**Kick-off: haptic hand exoskeleton glove**

Our customer supplies dexterous robot hands to robot builders and needs a worn glove that steers them and records demonstrations. It ships with their hands, so it must arrive zeroed. Their technicians must be able to change a sensor or a cable with hand tools and no soldering. We start with the right hand, size M, 200 a year.

The glove reads 22 joint angles and gives each fingertip its own vibration. No force feedback is asked for.

**The hand.** Knuckles are 20.5 mm apart. From the knuckle it is 37 mm to the middle joint (41 on the middle finger), 25 mm to the last joint and 32 mm to the tip. Little fingers vary most: take up 9 mm of length there.

**Movement**
- Index, middle and ring fingers, each alone: from straight to 90° at the knuckle, 95° at the middle joint and 80° at the last.
- Four fingers side by side: a fist of 60°, 70° and 40°.
- Spread: 15° each way per finger.
- The thumb must meet the index fingertip.

**Loads and life.** A finger pad pushed with 10 N against the end of its range must do no damage; that is 0.93 N·m at the middle finger's knuckle. One million cycles, 0 to 45 °C, indoors. A fingertip's computed position must repeat within 1 mm.

**Size and mass.** 300 g. With the fingers flat, nothing over them stands more than 80 mm above the back of the hand.

**Power.** Three hours without a cable at 1.1 W average, with the vibrators on a quarter of the time. It charges over USB Type-C and works while it charges.

**Our shop.** We are a small precision-milling and assembly shop. Moulds are made only for pieces needed more than 1,500 times a year, and cutters under 3 mm only for shallow cuts.

The designer's answer:

**What the hand leaves room for**

A gloved finger is about 20 mm thick and the knuckles are 20.5 mm apart. Hinges beside the joints, on their axes, would be simplest, but the middle and ring fingers have no room for them. Everything must stand on the back of the digit and still turn about a centre inside it.

The other limit is width. If each finger's mechanism is narrower than 20.5 mm, four of them can pass each other on the way to a fist. Mine is 18.7 mm from sensor cover to end screw, which leaves 1.8 mm.

**Two parallelograms for each joint**

An open chain of plain hinges from knuckle to fingertip would also follow a finger, but no hinge in it would read a joint directly. I use a remote-centre linkage instead. A fork carries a rear rocker and a bent long rocker. A coupler joins them and runs on to the foot of the next link's post, and a top link holds that post's head. The next link turns about a point in the finger, and the rear rocker turns by the same angle, so one sensor reads one joint.

In the long fingers the fork's pivots are 14.5 mm apart. The long rocker is 26 mm to its knee (22 at the last joint) and 16 mm beyond. The three joints reach 111°, 108° and 90°. No parallelogram comes closer than 26° to flat, where it could flip over.

Index, middle and ring have three stages each, the thumb two and the little finger one. Ten plain hinges make up the 22 axes. All are passive, so the wearer feels only friction, the bending of the cables and the weight of the links.

**Stops that carry a whole finger**

The knuckle takes 0.93 N·m. Stopping it through the coupler would load every pin on the way, so it stops close to the fork. Closed, the long rocker lands on a chin of the fork; opened, on a nose beside the rear rocker's hub. I estimate 155 N in the worst pin, still to be tested. Each bush passes half of it to a cheek up to 2.1 mm further out, which bends the 1.99 mm pin by 78 N × 2.1 mm / 0.77 mm³, about 210 MPa; hardened steel bears that. The other joints stop on a nose or on ears at the hub.

**A little finger of unknown length**

Fixed centres cannot absorb 9 mm. Here one linkage stage is followed by a curved arm, a slide and three plain hinges, so the chain needs no exact centre in the finger. The slide travels 10.5 mm and is clamped by one M1.6 screw. Fully out, 10 N sideways at the fingertip acts 84 mm from the clamp. The slotted bar's net section there is 3.3 × 2.8 mm, so it sees 840 / 4.3 = 195 MPa against a yield of 503.

**The thumb**

Its root needs two axes, so a swivel joins two hinges that stand square to each other, with 60° of travel each. A linkage stage, a sideways hinge and a second stage follow.

**Reading an angle for a million cycles**

A potentiometer rubs and wears. I put a 3 × 1 mm magnet on the end of each hinge shaft, about 0.5 mm from an angle chip in a square cover. The 3 mm shaft runs in two flanged ball bearings. A flat keys it to its hub, so the magnet keeps its zero when the end screw is tightened.

The spread hinges load their bearings hardest in tilt: 10 N × 117 mm over bearings 10.4 mm apart is 113 N each, against 130 N static. A push aslant against a spread stop adds that stop's reaction, 1,170 / 6.6 = 177 N shared by the two, and brings one bearing to about 140 N, which is over its rating. That rating marks a dent of a ten-thousandth of a ball's diameter, though, and handbooks allow about twice as much, 130 / 0.5 = 260 N, on a bearing that stands still, as it does against a stop.

**Seventy-two small pivots**

The unsensed pivots have 5.6 mm barrels, and a 7 mm ball bearing does not fit. Each has two flanged polymer bushes on a ground shoulder screw. The shoulder enters the far cheek by 0.6 mm, so the thread carries no shear. The play is 0.04 mm. Across a 16 mm post, one such play is 0.14°, or 0.25 mm at a fingertip 98 mm away.

**Milled, printed or moulded**

Printed nylon links would bend some forty times as far as aluminium ones, and a 4 mm bush seat leaves only 0.8 mm of wall in a barrel. Links and carriers are therefore milled from 7075-T6 and black anodised, with inside corners for 3 and 4 mm cutters. The hubs' D-shaped bores, 3 mm across and 7 mm deep, and the slide's 1.7 mm slot, up to 6 mm deep, are too narrow for those and have to be wire-cut outside.

Base, housing, lid, strap ends, tip housings and tip cradles are printed in PA12, as they are large or needed too seldom for a mould. Sensor covers (4,400 a year) and the common link cover (1,800) are moulded in PC-ABS; the three odd link covers in each glove are printed. Shoulder screws, 14,400 a year, are headed from 420 stainless, hardened and ground. Sensor shafts are turned.

**Fingertips and straps**

A coin vibrator, 8 × 3.2 mm, is glued under the last link of each digit. A printed cradle lies on the nail and is stitched to a bought knit glove. The base sits on a foam pad, held by two straps of 15 mm webbing. Each strap ends in a stud, which the strap's own pull holds in the narrow end of a keyhole.

**One cable for each digit**

Separate wires from 22 sensors would crowd the joints. Flat eight-track cables run from sensor to sensor and on to the vibrator, plugged at every board. In a linkage stage the cable runs in the middle plane, where it bends the easy way, and rubber collars hold it in round eyes.

The sensors and the controller draw 196 mA, or 0.73 W at 3.7 V. Five vibrators at 75 mA for a quarter of the time add 0.35 W. A 1,000 mAh cell gives 3.7 Wh / 1.1 W = 3.4 h.

**Building it and opening it**

Each digit is built and wired on the bench from its root block outward. Two dowels then place it on the base and two M2 screws hold it. The little finger goes on first and the thumb last; housing, board and lid follow. The zeros are stored on a fixture before the glove is stitched in.

A sensor changes with its cover: two screws and its plugs. The covers of the four fingers' spread sensors face the base, so there the digit has to come off first. Its zero then has to be stored again. A digit comes off once its tip is unscrewed from its cradle and lid, board and housing are off, in the reverse order. Holes through the pad reach the fingers' root screws.

**Check against the brief**

- **22 angles, five vibrators:** vibrators met. The little finger's chain has four hinges for three joints, so the 22 sensors give only 21 joint angles; the customer must say which the 22nd is, and it then needs a sensor of its own.
- **Single-finger range:** met for each joint, at 111°, 108° and 90°, with the neighbours spread or lifted out of the way and the knuckle straight for the other two. All three at once still has to be checked for collisions.
- **Fist:** the movement as drawn closes to about 60°, 70° and 40°; to be tested on hands.
- **Spread:** met, 20° each way, with the neighbours spread or lifted out of the way.
- **Thumb to index fingertip:** to be tested.
- **Little finger's length:** met, 10.5 mm. The slide has no sensor, so its new length has to be measured and entered each time it is moved.
- **Hand sizes:** the long fingers' centres match the given lengths. They have no length setting, and the knit must absorb any difference.
- **10 N and 0.93 N·m:** to be tested. Of the milled links only the slide is worked out; the rockers' 1.6 × 3 mm rails still have to be. The spread hinges' bearings go past their static rating when a finger is pushed aslant against a spread stop, and must be shown to turn as freely afterwards. The printed base is the other weak spot: I estimate up to 40 MPa at some seats, close to what PA12 bears, so those seats must be thickened before release.
- **Million cycles, 0 to 45 °C:** to be tested. The pivots are unsealed. The charger sheds (5 − 3.7) V × 1 A = 1.3 W and will run hot in 45 °C air, so the housing has vents. They cannot keep the cell under 45 °C there, the usual limit for charging one, so the charger reads the cell's thermistor and stops charging at 43 °C; the glove then runs from the cable alone. So it won't charge in the hottest air: that needs a cell rated for it, or, if the customer agrees, a lower limit on the air temperature for charging.
- **1 mm repeat:** missed on paper, as the plays of several pivots add up: the four round a knuckle's post alone can make 4 × 0.25 = 1 mm. The bushes need a smaller bore, reamed once pressed; the fit has to be worked out over a whole finger, and may cost friction.
- **Mass:** missed. I estimate 340 g against 300; that is the price of metal links and 22 ball-bearing hinges. I know no cheap way to save 40 g, so I ask the customer: may the glove weigh more?
- **Height:** met, about 66 mm at the little finger's upper hinge.
- **Three hours:** 3.4 h on paper, with a new, warm cell. The need is 3.3 / 3.7 = 89% of its capacity; if tests at 0 °C and after ageing give less, the cell must be larger.
- **Work while charging:** missed for all five vibrators at once; three can run. On a 0.5 A port, charging pauses while the vibrators run, yet all five would bring the glove to 196 + 375 = 571 mA. With 1 A of charging that would also be just over a 1.5 A source. Four would leave the port only 4 mA to spare, so the controller must hold them to three while the cable is in, which isn't in the design yet: 196 + 225 = 421 mA, or 1,421 mA with the charging. I have to ask the customer whether three will do; five need a stronger port and slower charging.
- **Service without soldering:** met for sensors and for the cables between boards. A digit's last cable has no socket at the vibrator, so the two have to be changed together. A stage's cable is bonded along its fork, so changing it is slow.
- **Zeroed on delivery:** to be met by the fixture, which is still to be made.

**Loose pivots, a hot cell**

The closer bushes are not yet in the model that follows. The cell's thermistor is, but whether it stops the charging in time is still to be tested. Each of the two holds up the release, as do the base's weak seats.

design.py (build123d, millimetres) builds the pieces and their assembly, and ends with product, the parts list, where each made piece names the folder of its shop programs. Its other words: bodies: what moves as one, the first standing still; joins: how the copies of a body hold; joints: a tree, each at 0 in the pose drawn; stops: copies that meet at the end of a range; loops: pins that close a linkage; cables: drawn only; order: each copy with the way it comes from, and how far; show: about six seconds of the product at work; stands: false if it is held, hung or bolted down; slings: cloth or cord fast to two bodies; bends: pressed aside as the other moves; yearly: how many are made in a year; spec: the ratings, loads, sizes and flows of such a product; drives: what moves each axis; tools: tool points with their payload. Part 1 of 3:

FILE: design.py
"""Haptic exoskeleton data glove, right hand: 22 sensed axes on five linkage chains, and a vibrator at each fingertip."""

import math
from bisect import bisect_left
from collections import defaultdict, namedtuple
from functools import cache
from itertools import accumulate

from build123d import *


# In every chain X runs toward the fingertip, Y out of the back of the digit, and Z along the pivots, to the sensors' side.

# ---- Links: inner barrels run between outer cheeks
INNER = 3.5  # half the width of a barrel
GAP = 4.1  # half the room between two cheeks
BAR_FACE = 5.6  # outer face of a side bar
OUTER = 5.9  # outer face of a fork's cheek
TAPPED_FACE, TAPPED_R = 6.8, 2.0  # the boss that a pivot screw is threaded into
BAR = 3.0  # depth of a bar
POST = 4.0  # depth of a carrier's post, and of a tongue
BARREL_R = 2.8
BOSS_R = 2.3
FORK_BOSS_R = 3.5
FORK_ARM = 4.4
KEEL_AT, KEEL_R = (0.6, -2.6), 2.2  # the bridge under a fork's front pivot
WINDOW = 3.8  # between a rocker's two rails
WINDOW_END = 3.6  # from a pivot to the window
WEB_LONG = 2.5  # each of a long link's two webs
TOP_WEB = 1.2  # a top link's web lies close under its cover, clear of the cable
BLEND = 2.1  # inside corners, for a 4 mm cutter
FINE_BLEND = 1.6  # and for a 3 mm cutter

# ---- Sensor blocks
BLOCK, BLOCK_R = 11.5, 1.5
FLOOR = 3.2  # from a sensed pivot to the floor of its fork
SLOT_BACK, SHORT_SLOT_BACK = 9.4, 7
# Reach and radius of a hub's ears, which meet the floor at both ends of the range: the further from the fingertip, the longer
SHORT_EAR, LONG_EAR, BLOCK_EAR, ROOT_EAR = (3.6, 1.0), (4.5, 1.4), (5.6, 1.2), (6.9, 1.2)
NOSE_BELOW, NOSE_R = 6, 1.2  # a nose on a PIP rear rocker, between the coupler's bars, meets the long rocker at both ends of the range
PAST_NOSE = 15  # degrees: that long rocker is put in aslant, so that its barrel passes the nose
# A knuckle stage carries the whole finger's moment, so its stops bear close to the fork and not through the coupler: opened, the long rocker
# lands on a nose beside the rear rocker's hub; closed, on the fork's chin. At 10 N on the fingertip the bearings see 70 N and no pin over 155 N
HUB_NOSE = 4, 5.0  # along the rear rocker, and out from it
CHIN_AT, CHIN_R, CHIN_ELBOW, CHIN_ROOM = 7.5, 1.6, ((4.6, -4), 2.4), 5.5  # from the fork's front pivot
COVER_SCREW, COVER_TAPPED = 3.9, (2.6, 3.2)
COVER_TOP, COVER_WALL, COVER_ROOF, COVER_SEAT, COVER_NOTCH, NOTCH_R, COVER_DRAFT = 11.4, 1.0, 1.1, 10.5, 2.6, 1.4, 0.6
COVER_CEILING = COVER_TOP - COVER_ROOF  # it carries the encoder, whose chip stands 0.5 to 0.7 over the magnet and sees 70 mT
CABLE_SLOT, CABLE_T, PLUG_WAY = (3.0, 0.7), 0.3, 5.2
CABLE_LOW, CABLE_WAYS = OUTER + CABLE_SLOT[1] / 2, 8  # where a cable leaves a cover
CABLE_GROOVE = 3.2, 0.6  # in a fork's floor, where the long rocker's barrel shuts the cable in
# Rubber collars on the cable sit in round eyes: at both ends of a long rocker's windows, and in the next post
EYE_AT, EYE_D, RUBBER_GRIP, RUBBER_LONG, EYE_DEEP, EYE_EXIT = 5.7, 4.2, 0.1, 2, 5.5, (2.6, 3.0)
EYE_POINT = EYE_D / 2 / math.tan(math.radians(59))
CABLE_CROSS, CABLE_BEND = 9, 1.05  # where it folds over a fork's cheek, and the radius of a fold that doesn't move
# The two loops of a stage as they lie at a rocker angle: reach and bearing of the one round the foot, and the bow of the one under the top link
FOOT_LOOP, SPAN_BOW, SPAN_TAUT = ((12, -0.051), (-48, 0.63)), 0.34, 66
ENCODER_PLUG, PLUG_HIGH = (3.4, 0.85), 0.8  # where a cable's plug sits on the board
LEAD_IN, FINE_LEAD_IN = 0.3, 0.2  # at the mouth of every seat
BEARING_D, BEARING_WIDE, BEARING_FLANGE, BEARING_LIP, BEARING_RING = 7, 3, 8.1, 0.8, 4.2  # F683ZZ, 130 N static each
RING_FACE = OUTER + BEARING_LIP - BEARING_WIDE  # from the middle of a fork to its bearings
BEARING_BOND, SHIELD = 0.03, 0.15  # room for a weak retaining compound, out of which a bearing pushes cold
# The shaft's end screw clamps inner ring, hub and inner ring against its head, which centres the hub in its fork
SHAFT_D, SHAFT_SEAT, SHAFT_LONG, SHAFT_HEAD, SHAFT_HEAD_H, SHAFT_TAPPED = 2.98, 3.0, 12.7, 4.0, 1.0, (3.4, 11)
SHAFT_FLAT, FLAT_RUN_OUT = 1.3, 0.3  # a flat keys the shaft in its hub: the link holds it against the screw's torque, and the magnet can't slip from its zero
SHOULDER_D = 4.5  # of the hub's shoulders, or its shims, which touch the inner rings only
END_HEAD, END_HEAD_H = 3.8, 0.6
MAGNET_D, MAGNET_H, MAGNET_Z, MAGNET_SEAT = 3.0, 1.0, 0.4, 3.1
BOARD_T = 0.8
ENCODER, ENCODER_NOTCH = 9.3, 1.7
ROOT_WIDE, TAIL, TAIL_T, TAIL_ROOM = 14, 16.5, 3, 2  # a root block's foot, and the cable's room behind it
TAIL_WINDOW = 5, -12  # lightens the foot
TAIL_HOLES, DOWEL_D, DOWEL_LONG, DOWEL_GRIP = (4.5, -8.7, -14), 2.5, 6, 0.02  # screws on one diagonal and dowels on the other

# ---- Idle pivots
# A bush is sold with its bore large by its grip: pressed into the reamed seat it closes to 2.03 (E10), and runs on the ground pin with 0.04 of play
BUSH_D, BUSH_GRIP, BUSH_BORE, BUSH_L, BUSH_FLANGE, BUSH_LIP = 4.0, 0.04, 2.07, 2.0, 5.0, 0.5
PIN_D, PIN_HOLE, PIN_HEAD, PIN_HEAD_H, PIN_KEY, PIN_SOCKET = 1.99, 2.0, 3.8, 0.8, 1.3, 0.7
PIN_SEAT = GAP + 0.6  # the shoulder enters the far cheek, so that the thread carries no shear
RELIEF_D, RELIEF = 1.7, 0.4  # for the run-out of a pivot screw's thread
M14, M16, M16_CLEAR, M2, M2_CLEAR = 1.4, 1.6, 1.8, 2.0, 2.4
WASHER = 2.2, 5.0, 0.3  # ISO 7089 M2
LINK_COVER_END, LINK_COVER_WALL, LINK_COVER_SKIRT, LINK_COVER_HALF = 3.5, 1.1, 3.0, BAR_FACE + 0.1

# ---- Stages: two parallelograms that turn the next carrier about a centre inside the digit
# back, front: the coupler's spans; rocker, upper: the long rocker's; bend, kink: how far each is bent;
# aim: from the centre to the fork's front pivot; post: from the centre to the next post; swing: the rocker's angles to the fork;
# skew: how the sensor block is turned; web: where the side bars are joined; side: where the screw heads are;
# nose: where the rear rocker's nose is, and how far it stands out; ears: those of its hub, if it has no nose; collar: how far ahead of the post's middle its collar sits
Stage = namedtuple("Stage", "back front rocker upper bend kink aim post swing skew web links side nose ears collar", defaults=((), (), 0))


def nosed(stage, nose):
    """The stage with the swing that this nose leaves it: onto the long rocker's shank, and onto its bent end."""
    kink = math.radians(stage.kink)
    across = NOSE_R + BAR / 2 + NOSE_BELOW * math.sin(kink) + (nose - NOSE_R) * math.cos(kink)
    low, high = [math.degrees(math.asin(gap / stage.back)) for gap in (nose + BAR / 2, across)]
    return stage._replace(nose=(stage.rocker - NOSE_BELOW, nose), swing=(round(low, 2), round(180 + stage.kink - high, 2)))


def knuckled(stage, closed):
    """The stage with its swing from the fork's chin to the nose beside the hub."""
    return stage._replace(nose=HUB_NOSE, swing=(closed, round(180 - math.degrees(math.asin((HUB_NOSE[1] + BAR / 2) / stage.back)), 2)))


FINGER = Stage(14.5, 20.5, 26, 16, 8, 8, 118, 90, None, 150, (10, 12.2), ("Rear rocker", "Long rocker", "Coupler", "Top link", "Link cover"), 1)
MCP = knuckled(FINGER._replace(front=25, aim=110, post=76, skew=165, web=(13.2, 15.2), links=("MCP rear rocker", "Long rocker", "MCP coupler", "MCP top link", "Link cover")), 26.5)
PIP = nosed(FINGER, 7)
DIP = FINGER._replace(rocker=22, aim=113, post=89, swing=(58, 153), ears=(LONG_EAR, SHORT_EAR), links=("DIP rear rocker", "DIP long rocker", *FINGER.links[2:]))
LITTLE_MCP = knuckled(FINGER._replace(back=12, front=18, aim=103, post=92, skew=140, web=(9, 10.8), links=(*MCP.links[:2], "Little coupler", "Little top link", "Short link cover")), 30)
THUMB_MCP = Stage(15, 35.5, 26, 13, 32, 18, 160, 118, (45, 120), 215, (7.6, 28), ("Thumb rear rocker", "Thumb long rocker", "Thumb coupler", "Thumb top link", "Long link cover"), -1, ears=(BLOCK_EAR, BLOCK_EAR), collar=POST / 2 - BARREL_R)
THUMB_IP = Stage(12, 16.5, 20, 16, 8, 8, 132, 85, (45, 140), 220, (6.9, 9.9), ("IP rear rocker", "IP long rocker", "IP coupler", "IP top link", "Short link cover"), -1, ears=(LONG_EAR, SHORT_EAR))
PROXIMAL, LONG_PROXIMAL, MIDDLE = 37, 41, 25  # between the centres of a finger: the middle finger has the long one
CARRIER_RIM = 1.8

# ---- Finger roots
# The centres of the knuckle stages, in the hand's frame. The little finger's chain has hinges to spare, and needs no centre in the finger
# The four chains stand parallel, and are 18.7 wide over cover and end screw, so they pass each other from a flat hand to a fist
MIDDLE_Z, KNUCKLE_PITCH = 3, 20.5
KNUCKLES = {digit: (x, y, MIDDLE_Z + k * KNUCKLE_PITCH) for k, (digit, x, y) in enumerate((("index", -9, -8), ("middle", -6.5, -8), ("ring", -8.5, -8), ("little", -15, 0)), -1)}
ROOT_AT, LITTLE_ROOT_AT = (-24, 22.5), (-18, 14.5)  # from a knuckle to its root block
SPREAD, ROOT_HEEL = (70, 110), 11.8

# ---- Little finger: a curved arm and a slide between three blocks
ARM_AT, ARM_BLOCK, ARM_SKEW, ARM_SWING = (17.5, 24), 60, 125, (40, 166)
ARM_LONG, ARM_LEAD, ARM_DEEP, ARM_GROOVE = 42, 33.5, 4.4, (2.7, 1.5, (0.2, 0.8))
ARM_END_BLOCK, ARM_END_SKEW, ARM_END = -74, 280, (1.8, -4.8)
SLIDE_SWING, TIP_SWING, TIP_SKEW = (2, 120), (5, 178), 70
SLIDE_LONG, SLIDE_DEEP, SLIDE_NEAR, SLIDE_FAR = 44.5, 5, 2.8, 3.2
SLIDE_SHOULDER, GUIDE_END, SLIDE_IN, SLIDE_OUT = 4.5, 24, 2.5, 8
COLLAR_AT, COLLAR_LONG, COLLAR_TOP, COLLAR_LIP, CLAMP_LONG = 18, 5, 4.8, 0.9, 8
SLIDE_SLOT, SLIDE_SLOT_END = 1.7, 28
LITTLE_TIP = (22, 1)  # from the last block to the tip module
TAB_END, TAB_TOP, TAB_HALF, TAB_SCREWS, TAB_BLEND = -12, 2.6, 4.8, (-9.5, -5.8), 0.8
TAB_HOLE_LONG = 2.0  # the tab's holes are slots: the front screws place the housing, and these only clamp it
NECK_END, NECK_DEEP, NECK_GROOVE = -13.2, 4.4, (1.6, 0.8, (-15, -14))  # of the last block's shank

# ---- Thumb, from its MCP centre
CMC_AT, CMC_BEND = (-52, -6), (55, 115)
SWIVEL_AT, CMC_SPREAD = (14, -6.7, 13), (60, 120)  # the spread axis stands square to the thumb and to its bend
WAG_AT, WAG = (-3.5, 27), (75, 105)
WAG_POCKET = 9.6
IP_AT = (29.5, 11.5)

# ---- Tip modules: from the rear side screw, along the top
TIP_AT, TIP_SLOPE = (7, 16.5), -27
TIP_HALF, TIP_TOP, TIP_BACK, TIP_NOSE, TIP_EDGE = 6.5, 3.5, -3.4, 20.5, 1.4
TIP_SCREWS, TIP_HOLES, TIP_SEAT = (0, 14.5), (3.5, 13.5), 2.0
TIP_CORE = 2.2, 12.3  # the housing's walls are hollow between their screws
SOLE_AT, SOLE_SLOPE, SOLE_T = -9.1, 23, 1.0  # the face that lies on the nail
SPINE_TOP, SPINE_LOW, SPINE_END, SPINE_HALF, SPINE_NECK = 0.8, -1.6, 15.5, 3.0, -1.6
PLATE_FACE, PLATE_T, SOLE_SPAN = 7.6, 1.1, (3.5, 17)
ARM_LEAVES, ARM_SWEEP, TIP_ROUND = 25, 22, 4
SMALL_HEAD = 2.5
PLATE, PLATE_EDGE = [(-2.2, -1), (-1.2, 2.2), (15.6, 2.2), (19, -3.9), (4, -10.2), (0.2, -8)], 0.4
PANEL_RIM, PANEL_DEEP = 1.0, 0.2  # a side plate's sunk panel
STITCH_AT, STITCH_Y, STITCH_SLOT = (5.8, 14.5), -1.2, (3.2, 0.9)  # along the sole, and under its face
STITCH_WIDE, STITCH_LOW, THREAD_D, PLATE_LOW = 2.0, -4.3, 0.3, -2.7
LRA_D, LRA_H, LRA_AT, LRA_CAN, LRA_STROKE = 8, 3.2, 5.2, 0.3, 0.4
TAP_DRILL, PILOT_14, PILOT_2 = 1.25, 1.1, 1.6  # for M1.6, and for thread-forming screws

# ---- Base and housing, in the hand's frame: X to the fingers, Y out of the back of the hand, Z to the little finger's side
WALL, THIN, PLAY = 1.5, 1.2, 0.3  # of printed pieces
BASE_LOW, BASE_TOP, BASE_FRONT, BASE_REAR, BASE_NEAR, BASE_FAR = 2, 23.5, -25, -79, 55, -28
SKIRT_LOW, BASE_BROW = -3, [(BASE_FRONT, 13), (-30, 19), (-37, BASE_TOP)]  # the near wall
DECK_FRONT = -51.5  # the wall behind the root blocks
ROOT_SEAT, SOLE_FRONT = 2.8, -22  # the shelf under a root block, and the end of the floor that lies on the pad
RIBS, RIB_END = [MIDDLE_Z + k * KNUCKLE_PITCH / 2 for k in (-1, 1, 3)], -37  # between the root blocks
FLOOR_RIM = 3.5  # round the windows of the deck's floor and front wall
THUMB_BEAM, THUMB_LIP, THUMB_WALL = (16, 9), 6, (-76, 2.5)  # the thumb's bracket, and the thick wall that it grows from
KEY_WAY = 3.5  # through the pad to each root screw
STRAP_TABS = ((-25, BASE_LOW, -30), 0), ((-89, 7.5, -14), -25)  # slots where the straps turn back, and how far each leans
TAB_RIM, TAB_T, TAB_SLOT, TAB_WEB = 4, 4.5, (17, 2), 2
HOUSING_FRONT, HOUSING_REAR, HOUSING_NEAR, HOUSING_FAR = -35.5, -82.5, 53, -17
SEAM, LID_TOP, LID_FRONT, CASE_R = 39.5, 47.5, -40.5, 1.2
PORT_AT, PORT_RECESS, PORT = (-49.5, 34), (14, 30.5, 0.7), (9.3, 3.6)
LATCH_AT, LATCH_WIDE, LATCH_LOW = -62, 8, 36.8
LATCH_TIP, LATCH_T, LATCH_GAP, BARB, BARB_LONG, BARB_RETURN = 33, 1.2, 0.4, 0.8, 2.2, 60  # the catch hangs from the lid's ceiling
LIP_DEEP, LIP_PLAY, SIDE_LIPS = 2, 0.15, ((-70.5, -67), (-57, -45))
REAR_STEP = (-72.5, 38, 2)
CASE_SCREWS = [(-54.5, -4.5), (-54.5, 40.5), (-76, -4.5), (-76, 39.5)]
BOARD_SCREWS = [(-58, -11), (-59, 46), (-76.5, -11), (-76.5, 46)]
BOARD_FACE, MAIN_T, MAIN_BOARD = 32.4, 1.0, (-80, -42.5, -14.4, 49.3)
CABLE_WAY = (-42, -38.5)  # up through the housing's floor, ahead of the board
AIR_WINDOWS = (-78, -46, -1, 36), (-72, -62, -13, 48)  # lighten the housing's floor, and let the deck's air reach the board
BOSS = 4.6
CELL, CELL_AT = (34, 5, 52), (-61.5, 16)  # 503450
BUTTON_AT, BUTTON, BUTTON_T, BUTTON_PIP, BUTTON_BOSS, LAMP_AT, LAMP_D = -3, (16, 4.6, 0.6), 1.0, 1.1, (4, 1), -68, 2
VENT, VENTS = (1.2, 27, 37), range(18, 40, 4)  # for the charger's heat, in the front and the rear wall
USB, USB_MOUTH = (8.94, 3.2, 7.3), (8.34, 2.56)  # USB Type-C
FLAT_SOCKET, FLAT_SOCKET_X, FLAT_SOCKET_Z = (1.8, PLUG_HIGH, 3.4), -46, (-11, -2, 10, 23, 36)  # a fingertip presses each plug down, under the lid
CELL_SOCKET, CELL_SOCKET_AT = (4.2, 2.9, 5.0), (-72, 36.5)

# ---- Pad and straps
PAD_T, PAD_FRONT, PAD_REAR, PAD_FAR, PAD_BEND, PAD_FLAP, PAD_SIDE = 3, -16, -82, -24, 8.5, -17, 56
PAD_FLAT = PAD_SIDE - PAD_T - PAD_BEND
PAD_SLOT, PAD_SLOT_AT = (20, 2.4), (-38, -12.5)  # in the flap, under the palm strap
PAD_CORNER, PAD_SEAM = 7, (0.4, 0.3)  # the flap's front corner, and the seam that runs back from its slot
WEBBING, WEBBING_T, STRAP_TURN = 15, 1.0, TAB_SLOT[1] / 2 + TAB_RIM + 0.7
END_WIDE, END_LONG, END_T, END_R, END_POCKET, END_NOTCH, END_FACE = 23, 24.5, 4.4, 11, 9, 3.5, 56.2
# A strap end's rigid mushroom stud goes through a keyhole in the base's wall, and the strap's pull draws it into the narrow end
STUD_AT, STUD_D, STUD_HEAD, STUD_HEAD_H, STUD_GRIP, STUD_TRAVEL = 14, 4.4, 7.4, 1.4, END_FACE - BASE_NEAR + WALL, 5.5
END_SEAT = 12, 3.5, END_LONG  # it bears the clip out to its mouth, so that the strap can't prise it
TONGUE_T, TONGUE_ROOT, TONGUE_SLIT, TONGUE_BARB, BARB_R = 1.1, 3.5, 0.7, 0.4, 0.9  # a sprung barb at each side of the throat keeps a slack strap in
END_CORE = 3.5, END_POCKET + THIN  # hollows under the clip
STRAP_ENDS = ((-38.5, -6), 0), ((-75.5, -2), -40)  # the middle of each mouth, and how far it is swivelled
ADJUSTER, ADJUSTER_BAR, ADJUSTER_LIFT, RETURN_LIFT = (13, 21, 3.8), 2.6, 2.2, 1.7

# ---- The knit glove as worn
KNIT = 0.8
# Palm and cuff: middle x, y, z; half thickness, half breadth; fullness; how far the section has turned upright
PALM = [(2, -18, 1, 4, 21, 2.4, 0), (-3, -17.5, 4, 12, 33, 2.8, 0), (-12, -18, 7, 16.5, 41, 3, 0), (-25, -19, 9, 18, 42.5, 3.2, 0), (-40, -20.5, 10, 19.5, 42.5, 3.2, 0),
        (-58, -22, 12.5, 21, 40, 3, 0), (-74, -22.5, 16, 21, 37, 2.8, 0.3), (-88, -22, 20, 19.5, 34, 2.4, 0.7), (-100, -15.5, 24.5, 25, 32, 2, 1), (-113, -11.5, 27.5, 24, 30, 2, 1)]
WELTS, WELT = (-80.5, -83.5, -86.5), ((1.2, -0.3), (0, 0.5), (-1.2, -0.3))  # raised courses above the wrist, and their section
CUFF, CUFF_RIBS, CUFF_RIB = [(-103, 0.3), (-106.5, 0.9), (-110.5, 1.3), (-113.5, 0.6)], 100, 0.4  # station and thickness of the rib knit; its grooves take that share
FOREARM, FOREARM_TURN = [(0, 32.5, 29.5), (30, 30, 25), (56, 28.5, 21.5)], 51  # height, half breadth, half thickness
# Sleeves: radii from the knuckle outward. A long finger runs through the centres of its stages; the others start at a point in the palm and head for a second
SLEEVES = {"index": (8.5, 10, 10.2), "middle": (8.5, 9.8, 9.6), "ring": (8.5, 9.6, 9), "little": (8, 9.4, 9.2), "thumb": (9, 17, 17.5, 13.5)}
SLEEVE_PATHS = {"little": ((-17, -11, 38), (-15.5, -26, 42.5)), "thumb": ((-70, -27, 10), (-68, -30, -20))}
SLEEVE_LEAD = 15  # how far a sleeve runs in line with its tip
# Coated tips, along each sole: x, middle y, half thickness, half breadth; the last row is domed
FINGERTIP, DOME = [(-8, -10.3, 9.3, 9), (3, -10.2, 9.2, 9), (12, -9.2, 8.2, 8.7), (19, -7.8, 7.3, 8.2)], 6.5
FINGERTIPS = {"index": [(-8, -12, 10, 9.5), (3, -11, 10, 9.2), (13, -9.2, 8, 8.6), (20, -7.6, 7.3, 8.2)], "middle": FINGERTIP, "ring": [(-10, -12.6, 8.2, 7.3), (3, -10.2, 8.8, 8.3), *FINGERTIP[2:]],
              "little": [(-7, -9.2, 8.2, 8.5), (4, -8.6, 7.6, 8.3), (14, -7.2, 6.2, 8), (22, -5.3, 5.3, 7)],
              "thumb": [(-8, -15, 11.5, 12), (3, -15.5, 12, 12.5), (13, -14.8, 10.8, 11.5), (22, -13, 7.8, 9)]}
ASKEW = {"thumb": Pos(0, 0, -4) * Rot(0, 0, 14) * Pos(0, -1)}  # the thumb's tip lies off the middle of its cradle
# Straps on the glove: station along the palm, and angle round it from the little finger's side
PALM_STRAP, PALM_ADJUSTER = [(-38.5, 15), (-38, 32), (-37, 50), (-36.5, 67), (-36, 82), (-34, 98), (-31, 116), (-27, 135), (-24.5, 158), (-24, 182), (-24.5, 205)], (-36, 82)
WRIST_STRAP, WRIST_ADJUSTER = [(-98, 25), (-98, 45), (-97, 62), (-96, 78), (-96, 94), (-94, 118), (-91, 145), (-91, 165), (-91, 182)], (-96, 94)

# ---- The pose
HAND = Pos(-24, 5, 162) * Rot(0, -18, 0) * Rot(4, 0, 0) * Rot(0, 0, -41) * Plane((0, 0, 0), (0, 0, 1), (0, -1, 0)).location
THUMB = Pos(46.5, 25, 136.5) * Rot(0, 0, 29) * Rot(5, 0, 0) * Plane((0, 0, 0), (0, 0, 1), (0, 1, 0)).location * Rot(0, 0, 7)
POSE = {"index": (-13, 32, 15, 3), "middle": (-5.5, 58.5, 9, 19), "ring": (12.5, 68, 2.5, 41), "little": (13.5, 50, 53, 98, 89), "thumb": (90, 75, 0, 90, 5)}


def polar(length, angle):
    return Vector(length * math.cos(math.radians(angle)), length * math.sin(math.radians(angle)))


def turn(angle):
    return Rot(0, 0, angle)


def at(frame, *point):
    """A point of that frame, in the frame's parent."""
    return (frame * Pos(*point)).position


def fork_frame(stage):
    """At the sensed pivot, with X toward the front pivot and Y out of the fork."""
    return Pos(polar(stage.front, stage.aim) + polar(stage.back, stage.aim + stage.bend)) * turn(stage.aim + stage.bend - 180)


def post_pivots(stage):
    foot = polar(stage.rocker, stage.post)
    return foot, foot + polar(stage.upper, stage.post - stage.kink)


def block_frame(point, opening):
    return Pos(*point) * turn(opening - 90)


def seen_from(frame, *points):
    return [at(frame.inverse(), Vector(p)) for p in points]


def spread_frame(root):
    """A root block stands on its sensor's side and opens toward the finger."""
    return Plane((*root, 0), (0, 0, -1), (0, -1, 0)).location


def root_frame(digit):
    """Where a digit's root block stands on the base."""
    if digit == "thumb":
        return HAND.inverse() * THUMB_ROOT
    return Pos(*KNUCKLES[digit]) * spread_frame(LITTLE_ROOT_AT if digit == "little" else ROOT_AT)


DIGITS = "thumb", "index", "middle", "ring", "little"
TIP = Pos(*TIP_AT) * turn(TIP_SLOPE)
SOLE = Pos(0, SOLE_AT) * turn(SOLE_SLOPE)
SWIVEL = Plane(SWIVEL_AT, (1, 0, 0), (0, 1, 0)).location
WAG_FRAME = Plane((*WAG_AT, 0), (0, 0, 1), (0, 1, 0)).location
ARM_END_FRAME = block_frame(polar(ARM_LONG, -ARM_LEAD), ARM_END_BLOCK - ARM_LEAD)
THUMB_ROOT = THUMB * block_frame(CMC_AT, 90) * SWIVEL
LITTLE_TIP_FRAME = turn(TIP_SKEW - 180) * Pos(*LITTLE_TIP)


# ======================================================================== outlines

def belt(*discs):
    """The outline of a belt round discs (centre, radius), counter-clockwise."""
    discs = [(Vector(c), r) for c, r in discs]
    pairs = list(zip(discs, discs[1:] + discs[:1]))
    out = [math.degrees(math.atan2((b - a).Y, (b - a).X) - math.acos((ra - rb) / (b - a).length)) for (a, ra), (b, rb) in pairs]
    with BuildSketch() as outline:
        with BuildLine():
            for k, ((a, ra), (b, rb)) in enumerate(pairs):
                CenterArc(a, ra, out[k - 1], (out[k] - out[k - 1]) % 360)
                Line(a + polar(ra, out[k]), b + polar(rb, out[k]))
        make_face()
    return outline.sketch


def bar(a, b, deep=BAR):
    return belt((a, deep / 2), (b, deep / 2))


def discs(radius, *centres):
    with BuildSketch() as outline:
        with Locations(*centres):
            Circle(radius)
    return outline.sketch


def blended(*shapes, radius=BLEND):
    """The shapes as one outline, its inside corners rounded for the cutter."""
    with BuildSketch() as outline:
        add(shapes)
        offset(amount=radius)
        offset(amount=-radius)
    return outline.sketch


def hub(swing, ears=(BLOCK_EAR, BLOCK_EAR)):
    """A sensed hub, its link along X: the first ear meets the fork's floor at the top of the swing, the second at its bottom."""
    dips = [math.degrees(math.asin((FLOOR - radius) / reach)) for reach, radius in ears]
    with BuildSketch() as outline:
        for (reach, radius), angle in zip(ears, (180 + dips[0] - swing[1], -dips[1] - swing[0])):
            add(belt(((0, 0), BARREL_R), (polar(reach, angle), radius)))
    return outline.sketch


def block(skew=0):
    with BuildSketch() as outline:
        RectangleRounded(BLOCK, BLOCK, BLOCK_R, rotation=skew)
    return outline.sketch


def cheek(stage, *more):
    front = Vector(stage.back, 0)
    return blended(block(stage.skew), bar((0, 0), front, FORK_ARM), belt((front, FORK_BOSS_R), (front + Vector(KEEL_AT), KEEL_R)), *more)


def slot(start, end, half=GAP, low=-FLOOR, high=BLOCK, radius=BLEND):
    """The room between two cheeks or rails, milled along Y."""
    with BuildPart() as room:
        with BuildSketch(Plane.XZ.offset(-high)):
            with Locations(((start + end) / 2, 0)):
                RectangleRounded(end - start, 2 * half, radius) if radius < half else SlotOverall(end - start, 2 * half)
        extrude(amount=high - low)
    return room.part


def fork_slot(stage):
    """PIP and DIP forks stand close to the post behind them, and a knuckle's ends at its chin."""
    return slot(-SHORT_SLOT_BACK if stage in (PIP, DIP) else -SLOT_BACK, stage.back + (CHIN_ROOM if stage.nose == HUB_NOSE else 2 * FORK_BOSS_R))


def cable_groove(stage):
    wide, deep = CABLE_GROOVE
    return slot(stage.back - 2 * BARREL_R, stage.back + CHIN_ROOM, wide / 2, -FLOOR - deep)


def block_slot():
    return slot(-SLOT_BACK, SLOT_BACK)


def windows(*pivots):
    """Between a rocker's rails, from pivot to pivot."""
    return [slot(Vector(a).X + WINDOW_END, Vector(b).X - WINDOW_END, WINDOW / 2, -BLOCK) for a, b in zip(pivots, pivots[1:])]


def cover_screws(skew):
    return [at(turn(skew), s * COVER_SCREW, s * COVER_SCREW) for s in (1, -1)]


def revolved(*points):
    with BuildPart() as piece:
        with BuildSketch(Plane.XZ):
            Polygon(*points, align=None)
        revolve(axis=Axis.Z)
    return piece.part


def seats(d, *centres, half=INNER):
    """Reamed through holes with a lead-in at both mouths."""
    r = d / 2
    seat = revolved((0, -half), (r + LEAD_IN, -half), (r, LEAD_IN - half), (r, half - LEAD_IN), (r + LEAD_IN, half), (0, half))
    return [Pos(Vector(c)) * seat for c in centres or [(0, 0)]]


def keyed_bore(half, both=True):
    """A hub's bore: its flat looks along the link, and it has a lead-in at both mouths, or at the upper one."""
    mouth = SHAFT_SEAT / 2 + FINE_LEAD_IN
    lead_in = revolved((0, half - mouth), (mouth, half), (0, half))
    with BuildPart() as bore:
        with BuildSketch():
            Circle(SHAFT_SEAT / 2)
            add(rectangle(SHAFT_FLAT, SHAFT_SEAT, -SHAFT_SEAT, SHAFT_SEAT), mode=Mode.SUBTRACT)
        extrude(amount=half, both=True)
        add([lead_in, Rot(180, 0, 0) * lead_in][:1 + both])
    return bore.part


def shouldered(piece, frame=Pos()):
    """The piece with a hub's bore, and a shoulder on each face for an inner ring."""
    with BuildPart() as link:
        add(piece)
        extrude(discs(SHOULDER_D / 2, frame.position), amount=RING_FACE, both=True)
        add(frame * keyed_bore(RING_FACE), mode=Mode.SUBTRACT)
    return link.part


def eye_frame(foot, head):
    """In the middle of a post, under its head, with Z the way that the cable runs through."""
    up = (head - foot).normalized()
    return Plane(head - up * EYE_AT, (0, 0, 1), (up.Y, -up.X, 0)).location


def post_eye(foot, head, deep=EYE_DEEP):
    """Drilled from behind the post, until the drill's point is that far past its middle."""
    r = EYE_D / 2
    return eye_frame(foot, head) * revolved((0, -2 * BARREL_R), (r, -2 * BARREL_R), (r, deep - EYE_POINT), (0, deep))


def sensor_holes(skew):
    """Two bearing seats in line, and the tapped holes of the cover."""
    with BuildPart() as holes:
        add(seats(BEARING_D + BEARING_BOND, half=OUTER))
        for d, deep in zip((M16, TAP_DRILL), COVER_TAPPED):
            with BuildSketch(Plane.XY.offset(OUTER)):
                add(discs(d / 2, *cover_screws(skew)))
            extrude(amount=-deep)
    return holes.part


def pivot_holes(side, *centres):
    """A shoulder screw passes one cheek, seats in the other."""
    with BuildPart() as holes:
        extrude(discs(PIN_HOLE / 2, *centres), amount=side * OUTER)
        extrude(discs(PIN_HOLE / 2, *centres), amount=-side * PIN_SEAT)
        extrude(discs(RELIEF_D / 2, *centres), amount=-side * (PIN_SEAT + RELIEF))
        extrude(discs(M16 / 2, *centres), amount=-side * 2 * OUTER)
        with BuildSketch(Plane.XY.offset(side * BAR_FACE)):
            add(discs(PIN_HEAD / 2 + 0.1, *centres))
        extrude(amount=side)
    return holes.part


# ======================================================================== rockers, couplers and top links

def rear_rocker(stage):
    top = (stage.rocker, 0)
    stop = hub(stage.swing, stage.ears) if stage.ears else belt(((stage.nose[0], 0), BAR / 2), ((stage.nose[0], NOSE_R - stage.nose[1]), NOSE_R))
    with BuildPart() as link:
        extrude(blended(bar((0, 0), top), discs(BARREL_R, (0, 0), top), stop), amount=INNER, both=True)
        add(windows((0, 0), top) + seats(BUSH_D, top), mode=Mode.SUBTRACT)
    return shouldered(link.part)


def rocker_pivots(stage):
    knee = Vector(stage.rocker, 0)
    return Vector(0, 0), knee, knee + polar(stage.upper, -stage.kink)


def rocker_eyes(stage):
    """The middles of the two collars, which lie flush with the rocker's front and with its back."""
    top, flush = rocker_pivots(stage)[2], Vector(0, (BAR - RUBBER_LONG) / 2)
    return Vector(EYE_AT, 0) - flush, top - polar(EYE_AT, -stage.kink) + flush


def eyed_windows(stage):
    return [window + uprights(EYE_D, -BLOCK, BLOCK, [(eye.X, 0)]) for window, eye in zip(windows(*rocker_pivots(stage)), rocker_eyes(stage))]


def long_rocker(stage):
    foot, knee, top = rocker_pivots(stage)
    with BuildPart() as link:
        extrude(blended(bar(foot, knee), bar(knee, top), discs(BARREL_R, foot, knee, top)), amount=INNER, both=True)
        add(eyed_windows(stage), mode=Mode.SUBTRACT)
        add(seats(BUSH_D, foot, knee, top), mode=Mode.SUBTRACT)
    return link.part


def side_pivots(stage, coupler):
    return [polar(-stage.back, stage.bend)] * coupler + [Vector(0, 0), Vector(stage.front, 0)]


def side_slots(stage, coupler):
    """Both ends are forks, and a long link has a window between two webs."""
    web = stage.web
    window = [(web[0] + WEB_LONG, web[1] - WEB_LONG)] if web[1] - web[0] > 4 * WEB_LONG else []
    rooms = [slot(start, end, low=-BLOCK) for start, end in ((-stage.back * coupler - 2 * BOSS_R, web[0]), *window, (web[1], stage.front + 2 * BOSS_R))]
    return rooms if coupler else [*rooms, slot(web[0] - 2 * BLEND, web[1] + 2 * BLEND, low=-BLOCK, high=BAR / 2 - TOP_WEB)]


def side_link(stage, coupler):
    """Two side bars joined by a web: a coupler has three pivots, a top link two."""
    pivots = side_pivots(stage, coupler)
    with BuildPart() as link:
        extrude(blended(*[bar(a, b) for a, b in zip(pivots, pivots[1:])], discs(BOSS_R, *pivots)), amount=BAR_FACE, both=True)
        with BuildSketch(Plane.XY.offset(-stage.side * BAR_FACE)):
            add(discs(TAPPED_R, *pivots))
        extrude(amount=stage.side * (BAR_FACE - TAPPED_FACE))
        add(side_slots(stage, coupler), mode=Mode.SUBTRACT)
        add(pivot_holes(stage.side, *pivots), mode=Mode.SUBTRACT)
    return link.part


def link_channel(stage):
    with BuildPart() as room:
        with BuildSketch(Plane.ZX.offset(-LINK_COVER_SKIRT)):
            Rectangle(2 * LINK_COVER_HALF, stage.front)
        extrude(amount=LINK_COVER_SKIRT + BAR / 2, taper=COVER_DRAFT)
    return room.part


def link_cover(stage):
    """A channel over a top link's two bars."""
    with BuildPart() as cover:
        with BuildSketch(Plane.ZX.offset(-LINK_COVER_SKIRT)):
            Rectangle(2 * (LINK_COVER_HALF + LINK_COVER_WALL), stage.front - 2 * LINK_COVER_END)
        extrude(amount=LINK_COVER_SKIRT + BAR / 2 + LINK_COVER_WALL, taper=COVER_DRAFT)
        fillet(cover.edges().filter_by(Axis.X).group_by(Axis.Y)[-1], LINK_COVER_WALL * 0.8)
        add(link_channel(stage), mode=Mode.SUBTRACT)
    return cover.part


def make_mcp_rear_rocker(): return rear_rocker(MCP)
def make_rear_rocker(): return rear_rocker(PIP)
def make_dip_rear_rocker(): return rear_rocker(DIP)
def make_thumb_rear_rocker(): return rear_rocker(THUMB_MCP)
def make_ip_rear_rocker(): return rear_rocker(THUMB_IP)
def make_long_rocker(): return long_rocker(FINGER)
def make_dip_long_rocker(): return long_rocker(DIP)
def make_thumb_long_rocker(): return long_rocker(THUMB_MCP)
def make_ip_long_rocker(): return long_rocker(THUMB_IP)
def make_mcp_coupler(): return side_link(MCP, True)
def make_coupler(): return side_link(FINGER, True)
def make_little_coupler(): return side_link(LITTLE_MCP, True)
def make_thumb_coupler(): return side_link(THUMB_MCP, True)
def make_ip_coupler(): return side_link(THUMB_IP, True)
def make_mcp_top_link(): return side_link(MCP, False)
def make_top_link(): return side_link(FINGER, False)
def make_little_top_link(): return side_link(LITTLE_MCP, False)
def make_thumb_top_link(): return side_link(THUMB_MCP, False)
def make_ip_top_link(): return side_link(THUMB_IP, False)
def make_link_cover(): return link_cover(FINGER)
def make_short_link_cover(): return link_cover(THUMB_IP)
def make_long_link_cover(): return link_cover(THUMB_MCP)


# ======================================================================== carriers, each drawn in the frame of its fork

def post(foot, head):
    return bar(foot, head, POST), discs(BARREL_R, foot, head)


def fork(stage, *inner, posts=(), heel=(), eye_deep=EYE_DEEP):
    """The two cheeks that carry a stage's rockers, on an inner plate."""
    with BuildPart() as carrier:
        extrude(cheek(stage, *heel), amount=OUTER, both=True)
        if inner:
            extrude(blended(cheek(stage, *heel), *inner), amount=INNER, both=True)
        extrude(discs(TAPPED_R, (stage.back, 0)), amount=-stage.side * TAPPED_FACE)
        add([fork_slot(stage), cable_groove(stage)], mode=Mode.SUBTRACT)
        add([sensor_holes(stage.skew), pivot_holes(stage.side, (stage.back, 0))], mode=Mode.SUBTRACT)
        if posts:
            add([*seats(BUSH_D, *posts), post_eye(*posts, eye_deep)], mode=Mode.SUBTRACT)
    return carrier.part


def carrier_posts(before, stage, length):
    return seen_from(Pos(length, 0) * fork_frame(stage), *post_pivots(before))


def carrier_plate(length):
    foot, head = carrier_posts(MCP, PIP, length)
    return belt((head, POST / 2), (foot, POST / 2), ((1, -5.2), POST / 2))


def carrier_window(length):
    """What the plate's rim, the barrels and the block leave, as far as the cutter reaches."""
    with BuildSketch() as window:
        add(carrier_plate(length))
        offset(amount=-CARRIER_RIM - FINE_BLEND)
        add(discs(BARREL_R + FINE_BLEND, *carrier_posts(MCP, PIP, length)), mode=Mode.SUBTRACT)
        RectangleRounded(BLOCK + 2 * BLEND, BLOCK + 2 * BLEND, BLOCK_R + BLEND, rotation=PIP.skew, mode=Mode.SUBTRACT)
        for crumb in window.faces().sort_by(SortBy.AREA)[:-1]:
            add(crumb, mode=Mode.SUBTRACT)
        offset(amount=FINE_BLEND)
    return window.sketch


def proximal_carrier(length):
    posts = carrier_posts(MCP, PIP, length)
    with BuildPart() as carrier:
        add(fork(PIP, carrier_plate(length), discs(BARREL_R, *posts), posts=posts, eye_deep=EYE_DEEP + length - PROXIMAL))
        extrude(carrier_window(length), amount=INNER, both=True, mode=Mode.SUBTRACT)
    return carrier.part


def make_proximal_carrier(): return proximal_carrier(PROXIMAL)
def make_long_proximal_carrier(): return proximal_carrier(LONG_PROXIMAL)


def make_middle_carrier():
    foot, head = carrier_posts(PIP, DIP, MIDDLE)
    return fork(DIP, *post(foot, head), belt((head, POST / 2), (foot, POST / 2), ((-1, -3), POST / 2)), posts=(foot, head))


def tongue(swing, long, both=False, ear=ROOT_EAR):
    """A hub on a neck, for a hinge that stands square to the others. No cutter reaches round both its faces, so shims stand for its shoulders."""
    with BuildPart() as neck:
        extrude(blended(hub(swing, (ear, ear)), bar((0, 0), (long, 0), POST)), amount=INNER, both=True)
        add(keyed_bore(INNER, both), mode=Mode.SUBTRACT)
    return neck.part


def root_hub(stage, root):
    """The spread hub's frame, its tongue along X."""
    return fork_frame(stage).inverse() * spread_frame(root) * turn(90)


def chin(stage):
    """It runs under the fork's front pivot, and rises to the closed long rocker's rails."""
    front, (elbow, radius) = Vector(stage.back, 0), CHIN_ELBOW
    tip = front + at(turn(stage.swing[0]), CHIN_AT, -BAR / 2 - CHIN_R)
    return belt((front, FORK_BOSS_R), (front + Vector(elbow), radius)), belt((front + Vector(elbow), radius), (tip, CHIN_R))


def chin_slot(stage):
    """The cable's loop swings between the chin's two prongs."""
    return slot(stage.back + 1, stage.back + BLOCK + 1, CABLE_GROOVE[0] / 2, -CHIN_AT)


def root_carrier(stage, root):
    """A finger's first fork, on a tongue that turns in the root block."""
    heel, = seen_from(fork_frame(stage), (root[0] + ROOT_HEEL, root[1]))
    with BuildPart() as carrier:
        add(fork(stage, *chin(stage), heel=[belt((heel, INNER), ((stage.back, 0), FORK_BOSS_R))]))
        add(root_hub(stage, root) * tongue(SPREAD, ROOT_HEEL - 1))
        add([fork_slot(stage), cable_groove(stage), chin_slot(stage)], mode=Mode.SUBTRACT)
    return carrier.part


def make_root_carrier(): return root_carrier(MCP, ROOT_AT)
def make_little_root_carrier(): return root_carrier(LITTLE_MCP, LITTLE_ROOT_AT)


def block_fork(*inner, skew=90, posts=(), radius=BLEND):
    """A plain sensed hinge: a square block, slotted for a hub, on an inner plate."""
    with BuildPart() as link:
        extrude(block(skew), amount=OUTER, both=True)
        if inner:
            extrude(blended(block(skew), *inner, radius=radius), amount=INNER, both=True)
        add([block_slot(), sensor_holes(skew)], mode=Mode.SUBTRACT)
        if posts:
            add([*seats(BUSH_D, *posts), post_eye(*posts, POST)], mode=Mode.SUBTRACT)
    return link.part


def tail_screws(hand=1):
    x, near, far = TAIL_HOLES
    return [(hand * x, near), (-hand * x, far)]


def tail_dowels():
    return tail_screws(-1)


def make_root_block():
    with BuildPart() as root:
        with BuildSketch(mode=Mode.PRIVATE) as outline:
            add(rectangle(-ROOT_WIDE / 2, ROOT_WIDE / 2, -TAIL, -FLOOR + BLOCK_R))
            fillet(outline.vertices(), BLOCK_R)
        extrude(blended(outline.sketch, block()), amount=OUTER, both=True)
        with BuildSketch(Plane.XY.offset(OUTER - TAIL_T)):
            add(rectangle(-BLOCK, BLOCK, -TAIL, -BLOCK / 2))
        extrude(amount=-BLOCK, mode=Mode.SUBTRACT)
        add([slot(-BLOCK, BLOCK), sensor_holes(90)], mode=Mode.SUBTRACT)
        for d, places in ((M2, tail_screws()), (DOWEL_D - DOWEL_GRIP, tail_dowels()), (TAIL_WINDOW[0], [(0, TAIL_WINDOW[1])])):
            with Locations(*places):
                Hole(d / 2)
    return root.part


def knuckle_posts():
    return seen_from(block_frame(ARM_AT, ARM_BLOCK), *post_pivots(LITTLE_MCP))


def make_knuckle_carrier():
    foot, head = knuckle_posts()
    return block_fork(*post(foot, head), bar(foot, (-1, -FLOOR - POST / 2), POST), skew=ARM_SKEW, posts=(foot, head))


def arm_path():
    """The curved arm leaves its hub straight ahead."""
    first, ahead = seen_from(ARM_END_FRAME, (0, 0), (1, 0))
    return Edge.make_tangent_arc(first, ahead - first, Vector(ARM_END))


def arm_strip(wide, start=0.0, end=1.0):
    with BuildSketch() as strip:
        SlotArc(arm_path().trim(start, end), wide)
    return strip.sketch


def make_curved_arm():
    with BuildPart() as arm:
        add(block_fork(arm_strip(ARM_DEEP), ARM_END_FRAME.inverse() * hub(ARM_SWING), skew=ARM_END_SKEW))
        for side in (1, -1):
            with BuildSketch(Plane.XY.offset(side * INNER)):
                add(arm_strip(ARM_GROOVE[0], *ARM_GROOVE[2]))
            extrude(amount=-side * ARM_GROOVE[1], mode=Mode.SUBTRACT)
    return shouldered(arm.part, ARM_END_FRAME.inverse())


def rectangle(x0, x1, y0, y1):
    with BuildSketch() as outline:
        with Locations((x0, y0)):
            Rectangle(x1 - x0, y1 - y0, align=Align.MIN)
    return outline.sketch


def slide_half(swing, ear, end, low, high):
    """A hub with a flat blade, which keeps what lies between low and high."""
    with BuildPart() as half:
        outline = blended(hub(swing, (ear, ear)), rectangle(0, end, -SLIDE_DEEP / 2, SLIDE_DEEP / 2))
        extrude(outline, amount=INNER, both=True)
        for z, way in ((low, -1), (high, 1)):
            with BuildSketch(Plane.XY.offset(z)):
                add(rectangle(SLIDE_SHOULDER, end, -BLOCK, BLOCK))
            extrude(amount=way * BLOCK, mode=Mode.SUBTRACT)
    return shouldered(half.part)


def make_slide_guide():
    with BuildPart() as guide:
        add(slide_half(SLIDE_SWING, BLOCK_EAR, GUIDE_END, -SLIDE_FAR, 0))
        with Locations((COLLAR_AT, 0)):
            Hole(M16_CLEAR / 2)
    return guide.part


def slide_slot():
    """The centres of the slot's ends, from the bar's hub: the far one meets the clamp screw."""
    return SLIDE_LONG - SLIDE_SLOT_END, SLIDE_LONG - COLLAR_AT + SLIDE_OUT - (SLIDE_SLOT - M16) / 2


def make_slide_bar():
    with BuildPart() as slide:
        add(slide_half(TIP_SWING, LONG_EAR, SLIDE_LONG - SLIDE_SHOULDER - SLIDE_IN, -SLIDE_FAR, SLIDE_NEAR))
        extrude(rectangle(SLIDE_LONG - GUIDE_END - SLIDE_IN - 0.5, SLIDE_LONG, -BLOCK, BLOCK), amount=-BLOCK, mode=Mode.SUBTRACT)
        extrude(bar(*[(x, 0) for x in slide_slot()], SLIDE_SLOT), amount=INNER, both=True, mode=Mode.SUBTRACT)
    return slide.part

def make_slide_collar():
    half = SLIDE_DEEP / 2 + 0.03
    with BuildPart() as collar:
        with Locations((0, 0, COLLAR_TOP)):
            Box(COLLAR_LONG, 2 * (half + COLLAR_LIP), COLLAR_TOP + SLIDE_FAR - 0.3, align=(Align.CENTER, Align.CENTER, Align.MAX))
        with Locations((0, 0, SLIDE_NEAR)):
            Box(COLLAR_LONG, 2 * half, BLOCK, align=(Align.CENTER, Align.CENTER, Align.MAX), mode=Mode.SUBTRACT)
        Hole(M16 / 2)
    return collar.part


def spine_holes(*places):
    with BuildPart() as holes:
        with BuildSketch(Plane.XZ.offset(-SPINE_TOP)):
            add(discs(M16 / 2, *[(x, 0) for x in places]))
        extrude(amount=SPINE_TOP - SPINE_LOW)
    return holes.part


def neck_groove():
    return LITTLE_TIP_FRAME * bar(*[(x, SPINE_TOP - NECK_DEEP / 2) for x in NECK_GROOVE[2]], NECK_GROOVE[0])


def make_tip_link():
    """The little finger's last block, with a grooved shank and the spine of its tip module."""
    start = FLOOR - LITTLE_TIP[0]
    shank = rectangle(start, SPINE_END, SPINE_LOW, SPINE_TOP), rectangle(start, NECK_END, SPINE_TOP - NECK_DEEP, SPINE_TOP)
    with BuildPart() as link:
        add(block_fork(*[LITTLE_TIP_FRAME * outline for outline in shank], skew=TIP_SKEW))
        add(LITTLE_TIP_FRAME * spine_holes(*TIP_HOLES, *TAB_SCREWS), mode=Mode.SUBTRACT)
        # A step at each side leaves the housing's walls thick enough for their screws
        add([LITTLE_TIP_FRAME * slab(SPINE_NECK, SPINE_END, SPINE_LOW - 1, TIP_TOP, side * SPINE_HALF, side * OUTER) for side in (1, -1)], mode=Mode.SUBTRACT)
        extrude(Pos(0, 0, INNER) * neck_groove(), amount=-NECK_GROOVE[1], mode=Mode.SUBTRACT)
    return link.part


def make_thumb_swivel():
    """Joins the thumb's two root axes, which stand square to each other."""
    x, y, z = SWIVEL_AT
    with BuildPart() as link:
        add(block_fork(skew=0))
        extrude(rectangle(0, x + POST / 2, y, y + INNER), amount=INNER, both=True)
        extrude(rectangle(-BLOCK / 2, BLOCK / 2, y, -FLOOR - BLOCK_R / 2), amount=OUTER, both=True)
        add(SWIVEL * turn(90) * tongue(CMC_SPREAD, z, both=True))
        add(sensor_holes(0), mode=Mode.SUBTRACT)
        fillet(link.edges().filter_by(Axis.Y).sort_by_distance((x - POST / 2, y + INNER / 2, INNER))[0], BLEND)
    return link.part


def thumb_hub():
    return fork_frame(THUMB_MCP).inverse() * block_frame(CMC_AT, 90) * turn(POSE["thumb"][1])


def make_thumb_carrier():
    floor = bar(*[(side * BLOCK_EAR[0], -FLOOR) for side in (1, -1)])
    return shouldered(fork(THUMB_MCP, thumb_hub() * hub(CMC_BEND), bar(thumb_hub().position, (0, -FLOOR), POST), floor), thumb_hub())


def wag_pocket():
    return WAG_FRAME * slot(-WAG_POCKET / 2, WAG_POCKET / 2, radius=FINE_BLEND)


def eye_exit():
    """The thumb's post has its block ahead of it, so the cable leaves by a cross hole."""
    return at(eye_frame(*post_pivots(THUMB_MCP)), 0, 0, EYE_EXIT[0])


def make_thumb_post():
    """The thumb's first post, with the closed block of its sideways hinge."""
    foot, head = post_pivots(THUMB_MCP)
    x, y = WAG_AT
    with BuildPart() as link:
        with BuildSketch(Plane(WAG_FRAME)):
            add([block(), rectangle(-BLOCK / 2, BLOCK / 2, -BLOCK / 2, 0)])
        extrude(amount=OUTER, both=True)
        back = rectangle(x - BLOCK / 2, x, y - OUTER, y + OUTER)
        neck = belt((foot, BARREL_R), ((x - FLOOR, y), BARREL_R), ((x - FLOOR, y + FLOOR), BARREL_R), (head, BARREL_R))
        extrude(blended(back, neck), amount=INNER, both=True)
        extrude(rectangle(x - BLOCK / 2 - 0.3, x, y + OUTER, y + 2 * OUTER), amount=OUTER, both=True, mode=Mode.SUBTRACT)
        add([wag_pocket(), WAG_FRAME * sensor_holes(0)], mode=Mode.SUBTRACT)
        add([*seats(BUSH_D, foot, head), post_eye(foot, head, EYE_EXIT[0] + 1)], mode=Mode.SUBTRACT)
        extrude(discs(EYE_EXIT[1] / 2, eye_exit()), amount=INNER, both=True, mode=Mode.SUBTRACT)
    return link.part


def ip_hub():
    return (Pos(*IP_AT) * fork_frame(THUMB_IP)).inverse() * WAG_FRAME * turn(90)


def make_ip_carrier():
    low = WAG_AT[1] - INNER + BLEND
    heel = seen_from(Pos(*IP_AT) * fork_frame(THUMB_IP), (WAG_AT[0] + BLOCK - 2, low), (WAG_AT[0] + BLOCK + 2, low))
    with BuildPart() as carrier:
        add(fork(THUMB_IP, bar(*heel, 2 * BLEND)))
        add(ip_hub() * tongue(WAG, BLOCK - 3.5, both=True, ear=SHORT_EAR))
        add([fork_slot(THUMB_IP), cable_groove(THUMB_IP)], mode=Mode.SUBTRACT)
    return carrier.part


# ======================================================================== tip modules

def tip_arm(stage):
    """The last post, with a boss at each pivot, which sweeps down into the spine of a tip module."""
    foot, head = seen_from(TIP, *post_pivots(stage))
    heel = TIP_BACK - 0.1
    with BuildSketch() as sweep_:
        with BuildLine():
            start = head + polar(BARREL_R, ARM_LEAVES)
            Polyline((heel, TIP_TOP), (heel, SPINE_TOP), (SPINE_END, SPINE_TOP), (SPINE_END, SPINE_LOW), (foot.X + 2, SPINE_LOW), foot, head, start)
            RadiusArc(start, (heel, TIP_TOP), -ARM_SWEEP)
        make_face()
    with BuildPart() as arm:
        extrude(blended(sweep_.sketch, bar(foot, head, POST), discs(BARREL_R, head), belt((foot, BARREL_R), ((min(foot.X + 3, heel - 1.5), SPINE_LOW + 2), 2)), radius=FINE_BLEND), amount=SPINE_HALF, both=True, dir=(0, 0, 1))
        extrude(discs(BARREL_R, foot, head), amount=INNER, both=True)
        add(spine_holes(*TIP_HOLES), mode=Mode.SUBTRACT)
        add([*seats(BUSH_D, foot, head), post_eye(foot, head)], mode=Mode.SUBTRACT)
    return arm.part


def make_tip_arm(): return tip_arm(DIP)
def make_thumb_tip_arm(): return tip_arm(THUMB_IP)


def tip_housing(tab):
    """A wedge over the nail, open below for the spine and the vibrator."""
    rear = at(SOLE, 0, 0)
    nose = at(SOLE, TIP_NOSE / math.cos(math.radians(SOLE_SLOPE)), 0)
    screws = TIP_HOLES + TAB_SCREWS * tab
    with BuildPart() as housing:
        with BuildSketch():
            with BuildLine():
                Polyline((TIP_BACK, TIP_TOP), (TIP_BACK, SPINE_LOW), rear, nose)
                RadiusArc(nose, (TIP_NOSE - TIP_ROUND, TIP_TOP), -TIP_ROUND - 0.2)
                Line((TIP_NOSE - TIP_ROUND, TIP_TOP), (TIP_BACK, TIP_TOP))
            make_face()
        extrude(amount=TIP_HALF, both=True, dir=(0, 0, 1))
        fillet([e for e in housing.edges() if e.center().Y > 0.5 and abs(e.center().Z) > INNER and e.center().X > TIP_BACK + 1], TIP_EDGE)
        if tab:
            extrude(rectangle(TAB_END, TIP_BACK + 1, SPINE_LOW, TAB_TOP), amount=TAB_HALF, both=True)
            fillet(housing.edges().filter_by(Axis.X).filter_by_position(Axis.X, TAB_END, TIP_BACK).group_by(Axis.Y)[-1], TAB_BLEND)
            fillet([e for e in housing.edges().filter_by_position(Axis.X, TIP_BACK - 0.01, TIP_BACK + 0.01) if SPINE_LOW < e.center().Y < TAB_TOP + 0.01 and abs(e.center().Z) < TAB_HALF + 0.01], TAB_BLEND)
        with BuildSketch() as room:
            lead = [(TAB_END - 1, SPINE_TOP)] if tab else [(TIP_BACK + FINE_BLEND, SPINE_TOP), (TIP_BACK, SPINE_TOP + FINE_BLEND), (TAB_END, SPINE_TOP + FINE_BLEND)]
            Polygon((TAB_END - 1, -BLOCK), (SPINE_END + PLAY, -BLOCK), (SPINE_END + PLAY, SPINE_TOP), *lead, align=None)
        extrude(amount=SPINE_HALF + PLAY, both=True, mode=Mode.SUBTRACT)
        extrude(room.sketch & rectangle(TAB_END - 1, SPINE_NECK + PLAY, -BLOCK, BLOCK), amount=INNER + PLAY, both=True, mode=Mode.SUBTRACT)
        add([slab(*TIP_CORE, -BLOCK, TIP_TOP - WALL, side * SPINE_HALF, side * (TIP_HALF - SOLE_T)) for side in (1, -1)], mode=Mode.SUBTRACT)
        with BuildSketch(Plane.XZ.offset(-SPINE_LOW)):
            add(discs(LRA_D / 2 + PLAY, (LRA_AT, 0)))
        extrude(amount=BLOCK, mode=Mode.SUBTRACT)
        for y, d in ((SPINE_TOP, M16_CLEAR), (TIP_SEAT, SMALL_HEAD + 2 * PLAY)):
            with BuildSketch(Plane.XZ.offset(-y)):
                add(discs(d / 2, *[(x, 0) for x in screws]))
            extrude(amount=-BLOCK, mode=Mode.SUBTRACT)
        if tab:
            with BuildSketch(Plane.XZ.offset(-SPINE_TOP)):
                with Locations(*[(x, 0) for x in TAB_SCREWS]):
                    SlotOverall(TAB_HOLE_LONG, M16_CLEAR)
            extrude(amount=-BLOCK, mode=Mode.SUBTRACT)
        with Locations(*[(x, 0) for x in TIP_SCREWS]):
            Hole(PILOT_14 / 2)
    return housing.part


def make_tip_housing(): return tip_housing(False)
def make_little_tip_housing(): return tip_housing(True)


def make_tip_cradle():
    """Two side plates on a sole; the slots take the stitches that hold the glove's tip."""
    with BuildPart() as cradle:
        with BuildSketch() as plate:
            Polygon(*PLATE[::-1], align=None)
            fillet(plate.vertices(), 1.2)
        extrude(amount=PLATE_FACE, both=True)
        chamfer(cradle.edges().filter_by(Plane.XY), PLATE_EDGE)
        with BuildSketch(mode=Mode.PRIVATE) as panel:
            add(plate.sketch)
            offset(amount=-PANEL_RIM)
            add([discs(SMALL_HEAD / 2 + PANEL_RIM / 2, *[(x, 0) for x in TIP_SCREWS]), SOLE * rectangle(-BLOCK, 2 * BLOCK, -BLOCK, STITCH_Y + PANEL_RIM)], mode=Mode.SUBTRACT)
        for side in (1, -1):
            extrude(Pos(0, 0, side * PLATE_FACE) * panel.sketch, amount=PANEL_DEEP, dir=(0, 0, -side), mode=Mode.SUBTRACT)
        with BuildSketch():
            with Locations(*[SOLE * Pos(x, STITCH_Y) for x in STITCH_AT]):
                SlotOverall(*STITCH_SLOT)
            add(discs(M14 / 2 + 0.15, *[(x, 0) for x in TIP_SCREWS]))
        extrude(amount=PLATE_FACE, both=True, mode=Mode.SUBTRACT)
        Box(100, 100, 2 * (PLATE_FACE - PLATE_T), mode=Mode.SUBTRACT)
        extrude(SOLE * rectangle(*SOLE_SPAN, -SOLE_T, 0), amount=PLATE_FACE - PLATE_T, both=True)
    return cradle.part


def stitch_frames():
    return [SOLE * Pos(x, 0, side * (PLATE_FACE - PLATE_T / 2)) for x in STITCH_AT for side in (1, -1)]


def make_stitches():
    """A few turns of thread through a slot, round the plate's edge and into the knit."""
    top = STITCH_Y - STITCH_SLOT[1] / 2
    with BuildPart() as turns:
        add(slab(-STITCH_WIDE / 2, STITCH_WIDE / 2, STITCH_LOW, top + THREAD_D, -PLATE_T / 2 - THREAD_D, PLATE_T / 2 + THREAD_D))
        fillet(turns.edges().filter_by(Axis.X), THREAD_D * 1.5)
        add(slab(-STITCH_WIDE, STITCH_WIDE, PLATE_LOW, top, -PLATE_T / 2, PLATE_T / 2), mode=Mode.SUBTRACT)
    return turns.part


def make_vibrator():
    """The can of a coin LRA."""
    with BuildPart() as coin:
        Cylinder(LRA_D / 2, LRA_H, align=(Align.CENTER, Align.CENTER, Align.MIN))
        chamfer(coin.edges().group_by(Axis.Z)[-1], 0.2)
        with Locations((0, 0, LRA_H / 2)):
            Cylinder(LRA_D / 2 - LRA_CAN, LRA_H - 2 * LRA_CAN, mode=Mode.SUBTRACT)
    return coin.part


def make_vibrator_mass():
    with BuildPart() as mass:
        with Locations((0, 0, LRA_H / 2)):
            Cylinder(LRA_D / 2 - LRA_CAN - 0.05, LRA_H - 2 * (LRA_CAN + LRA_STROKE))
    return mass.part
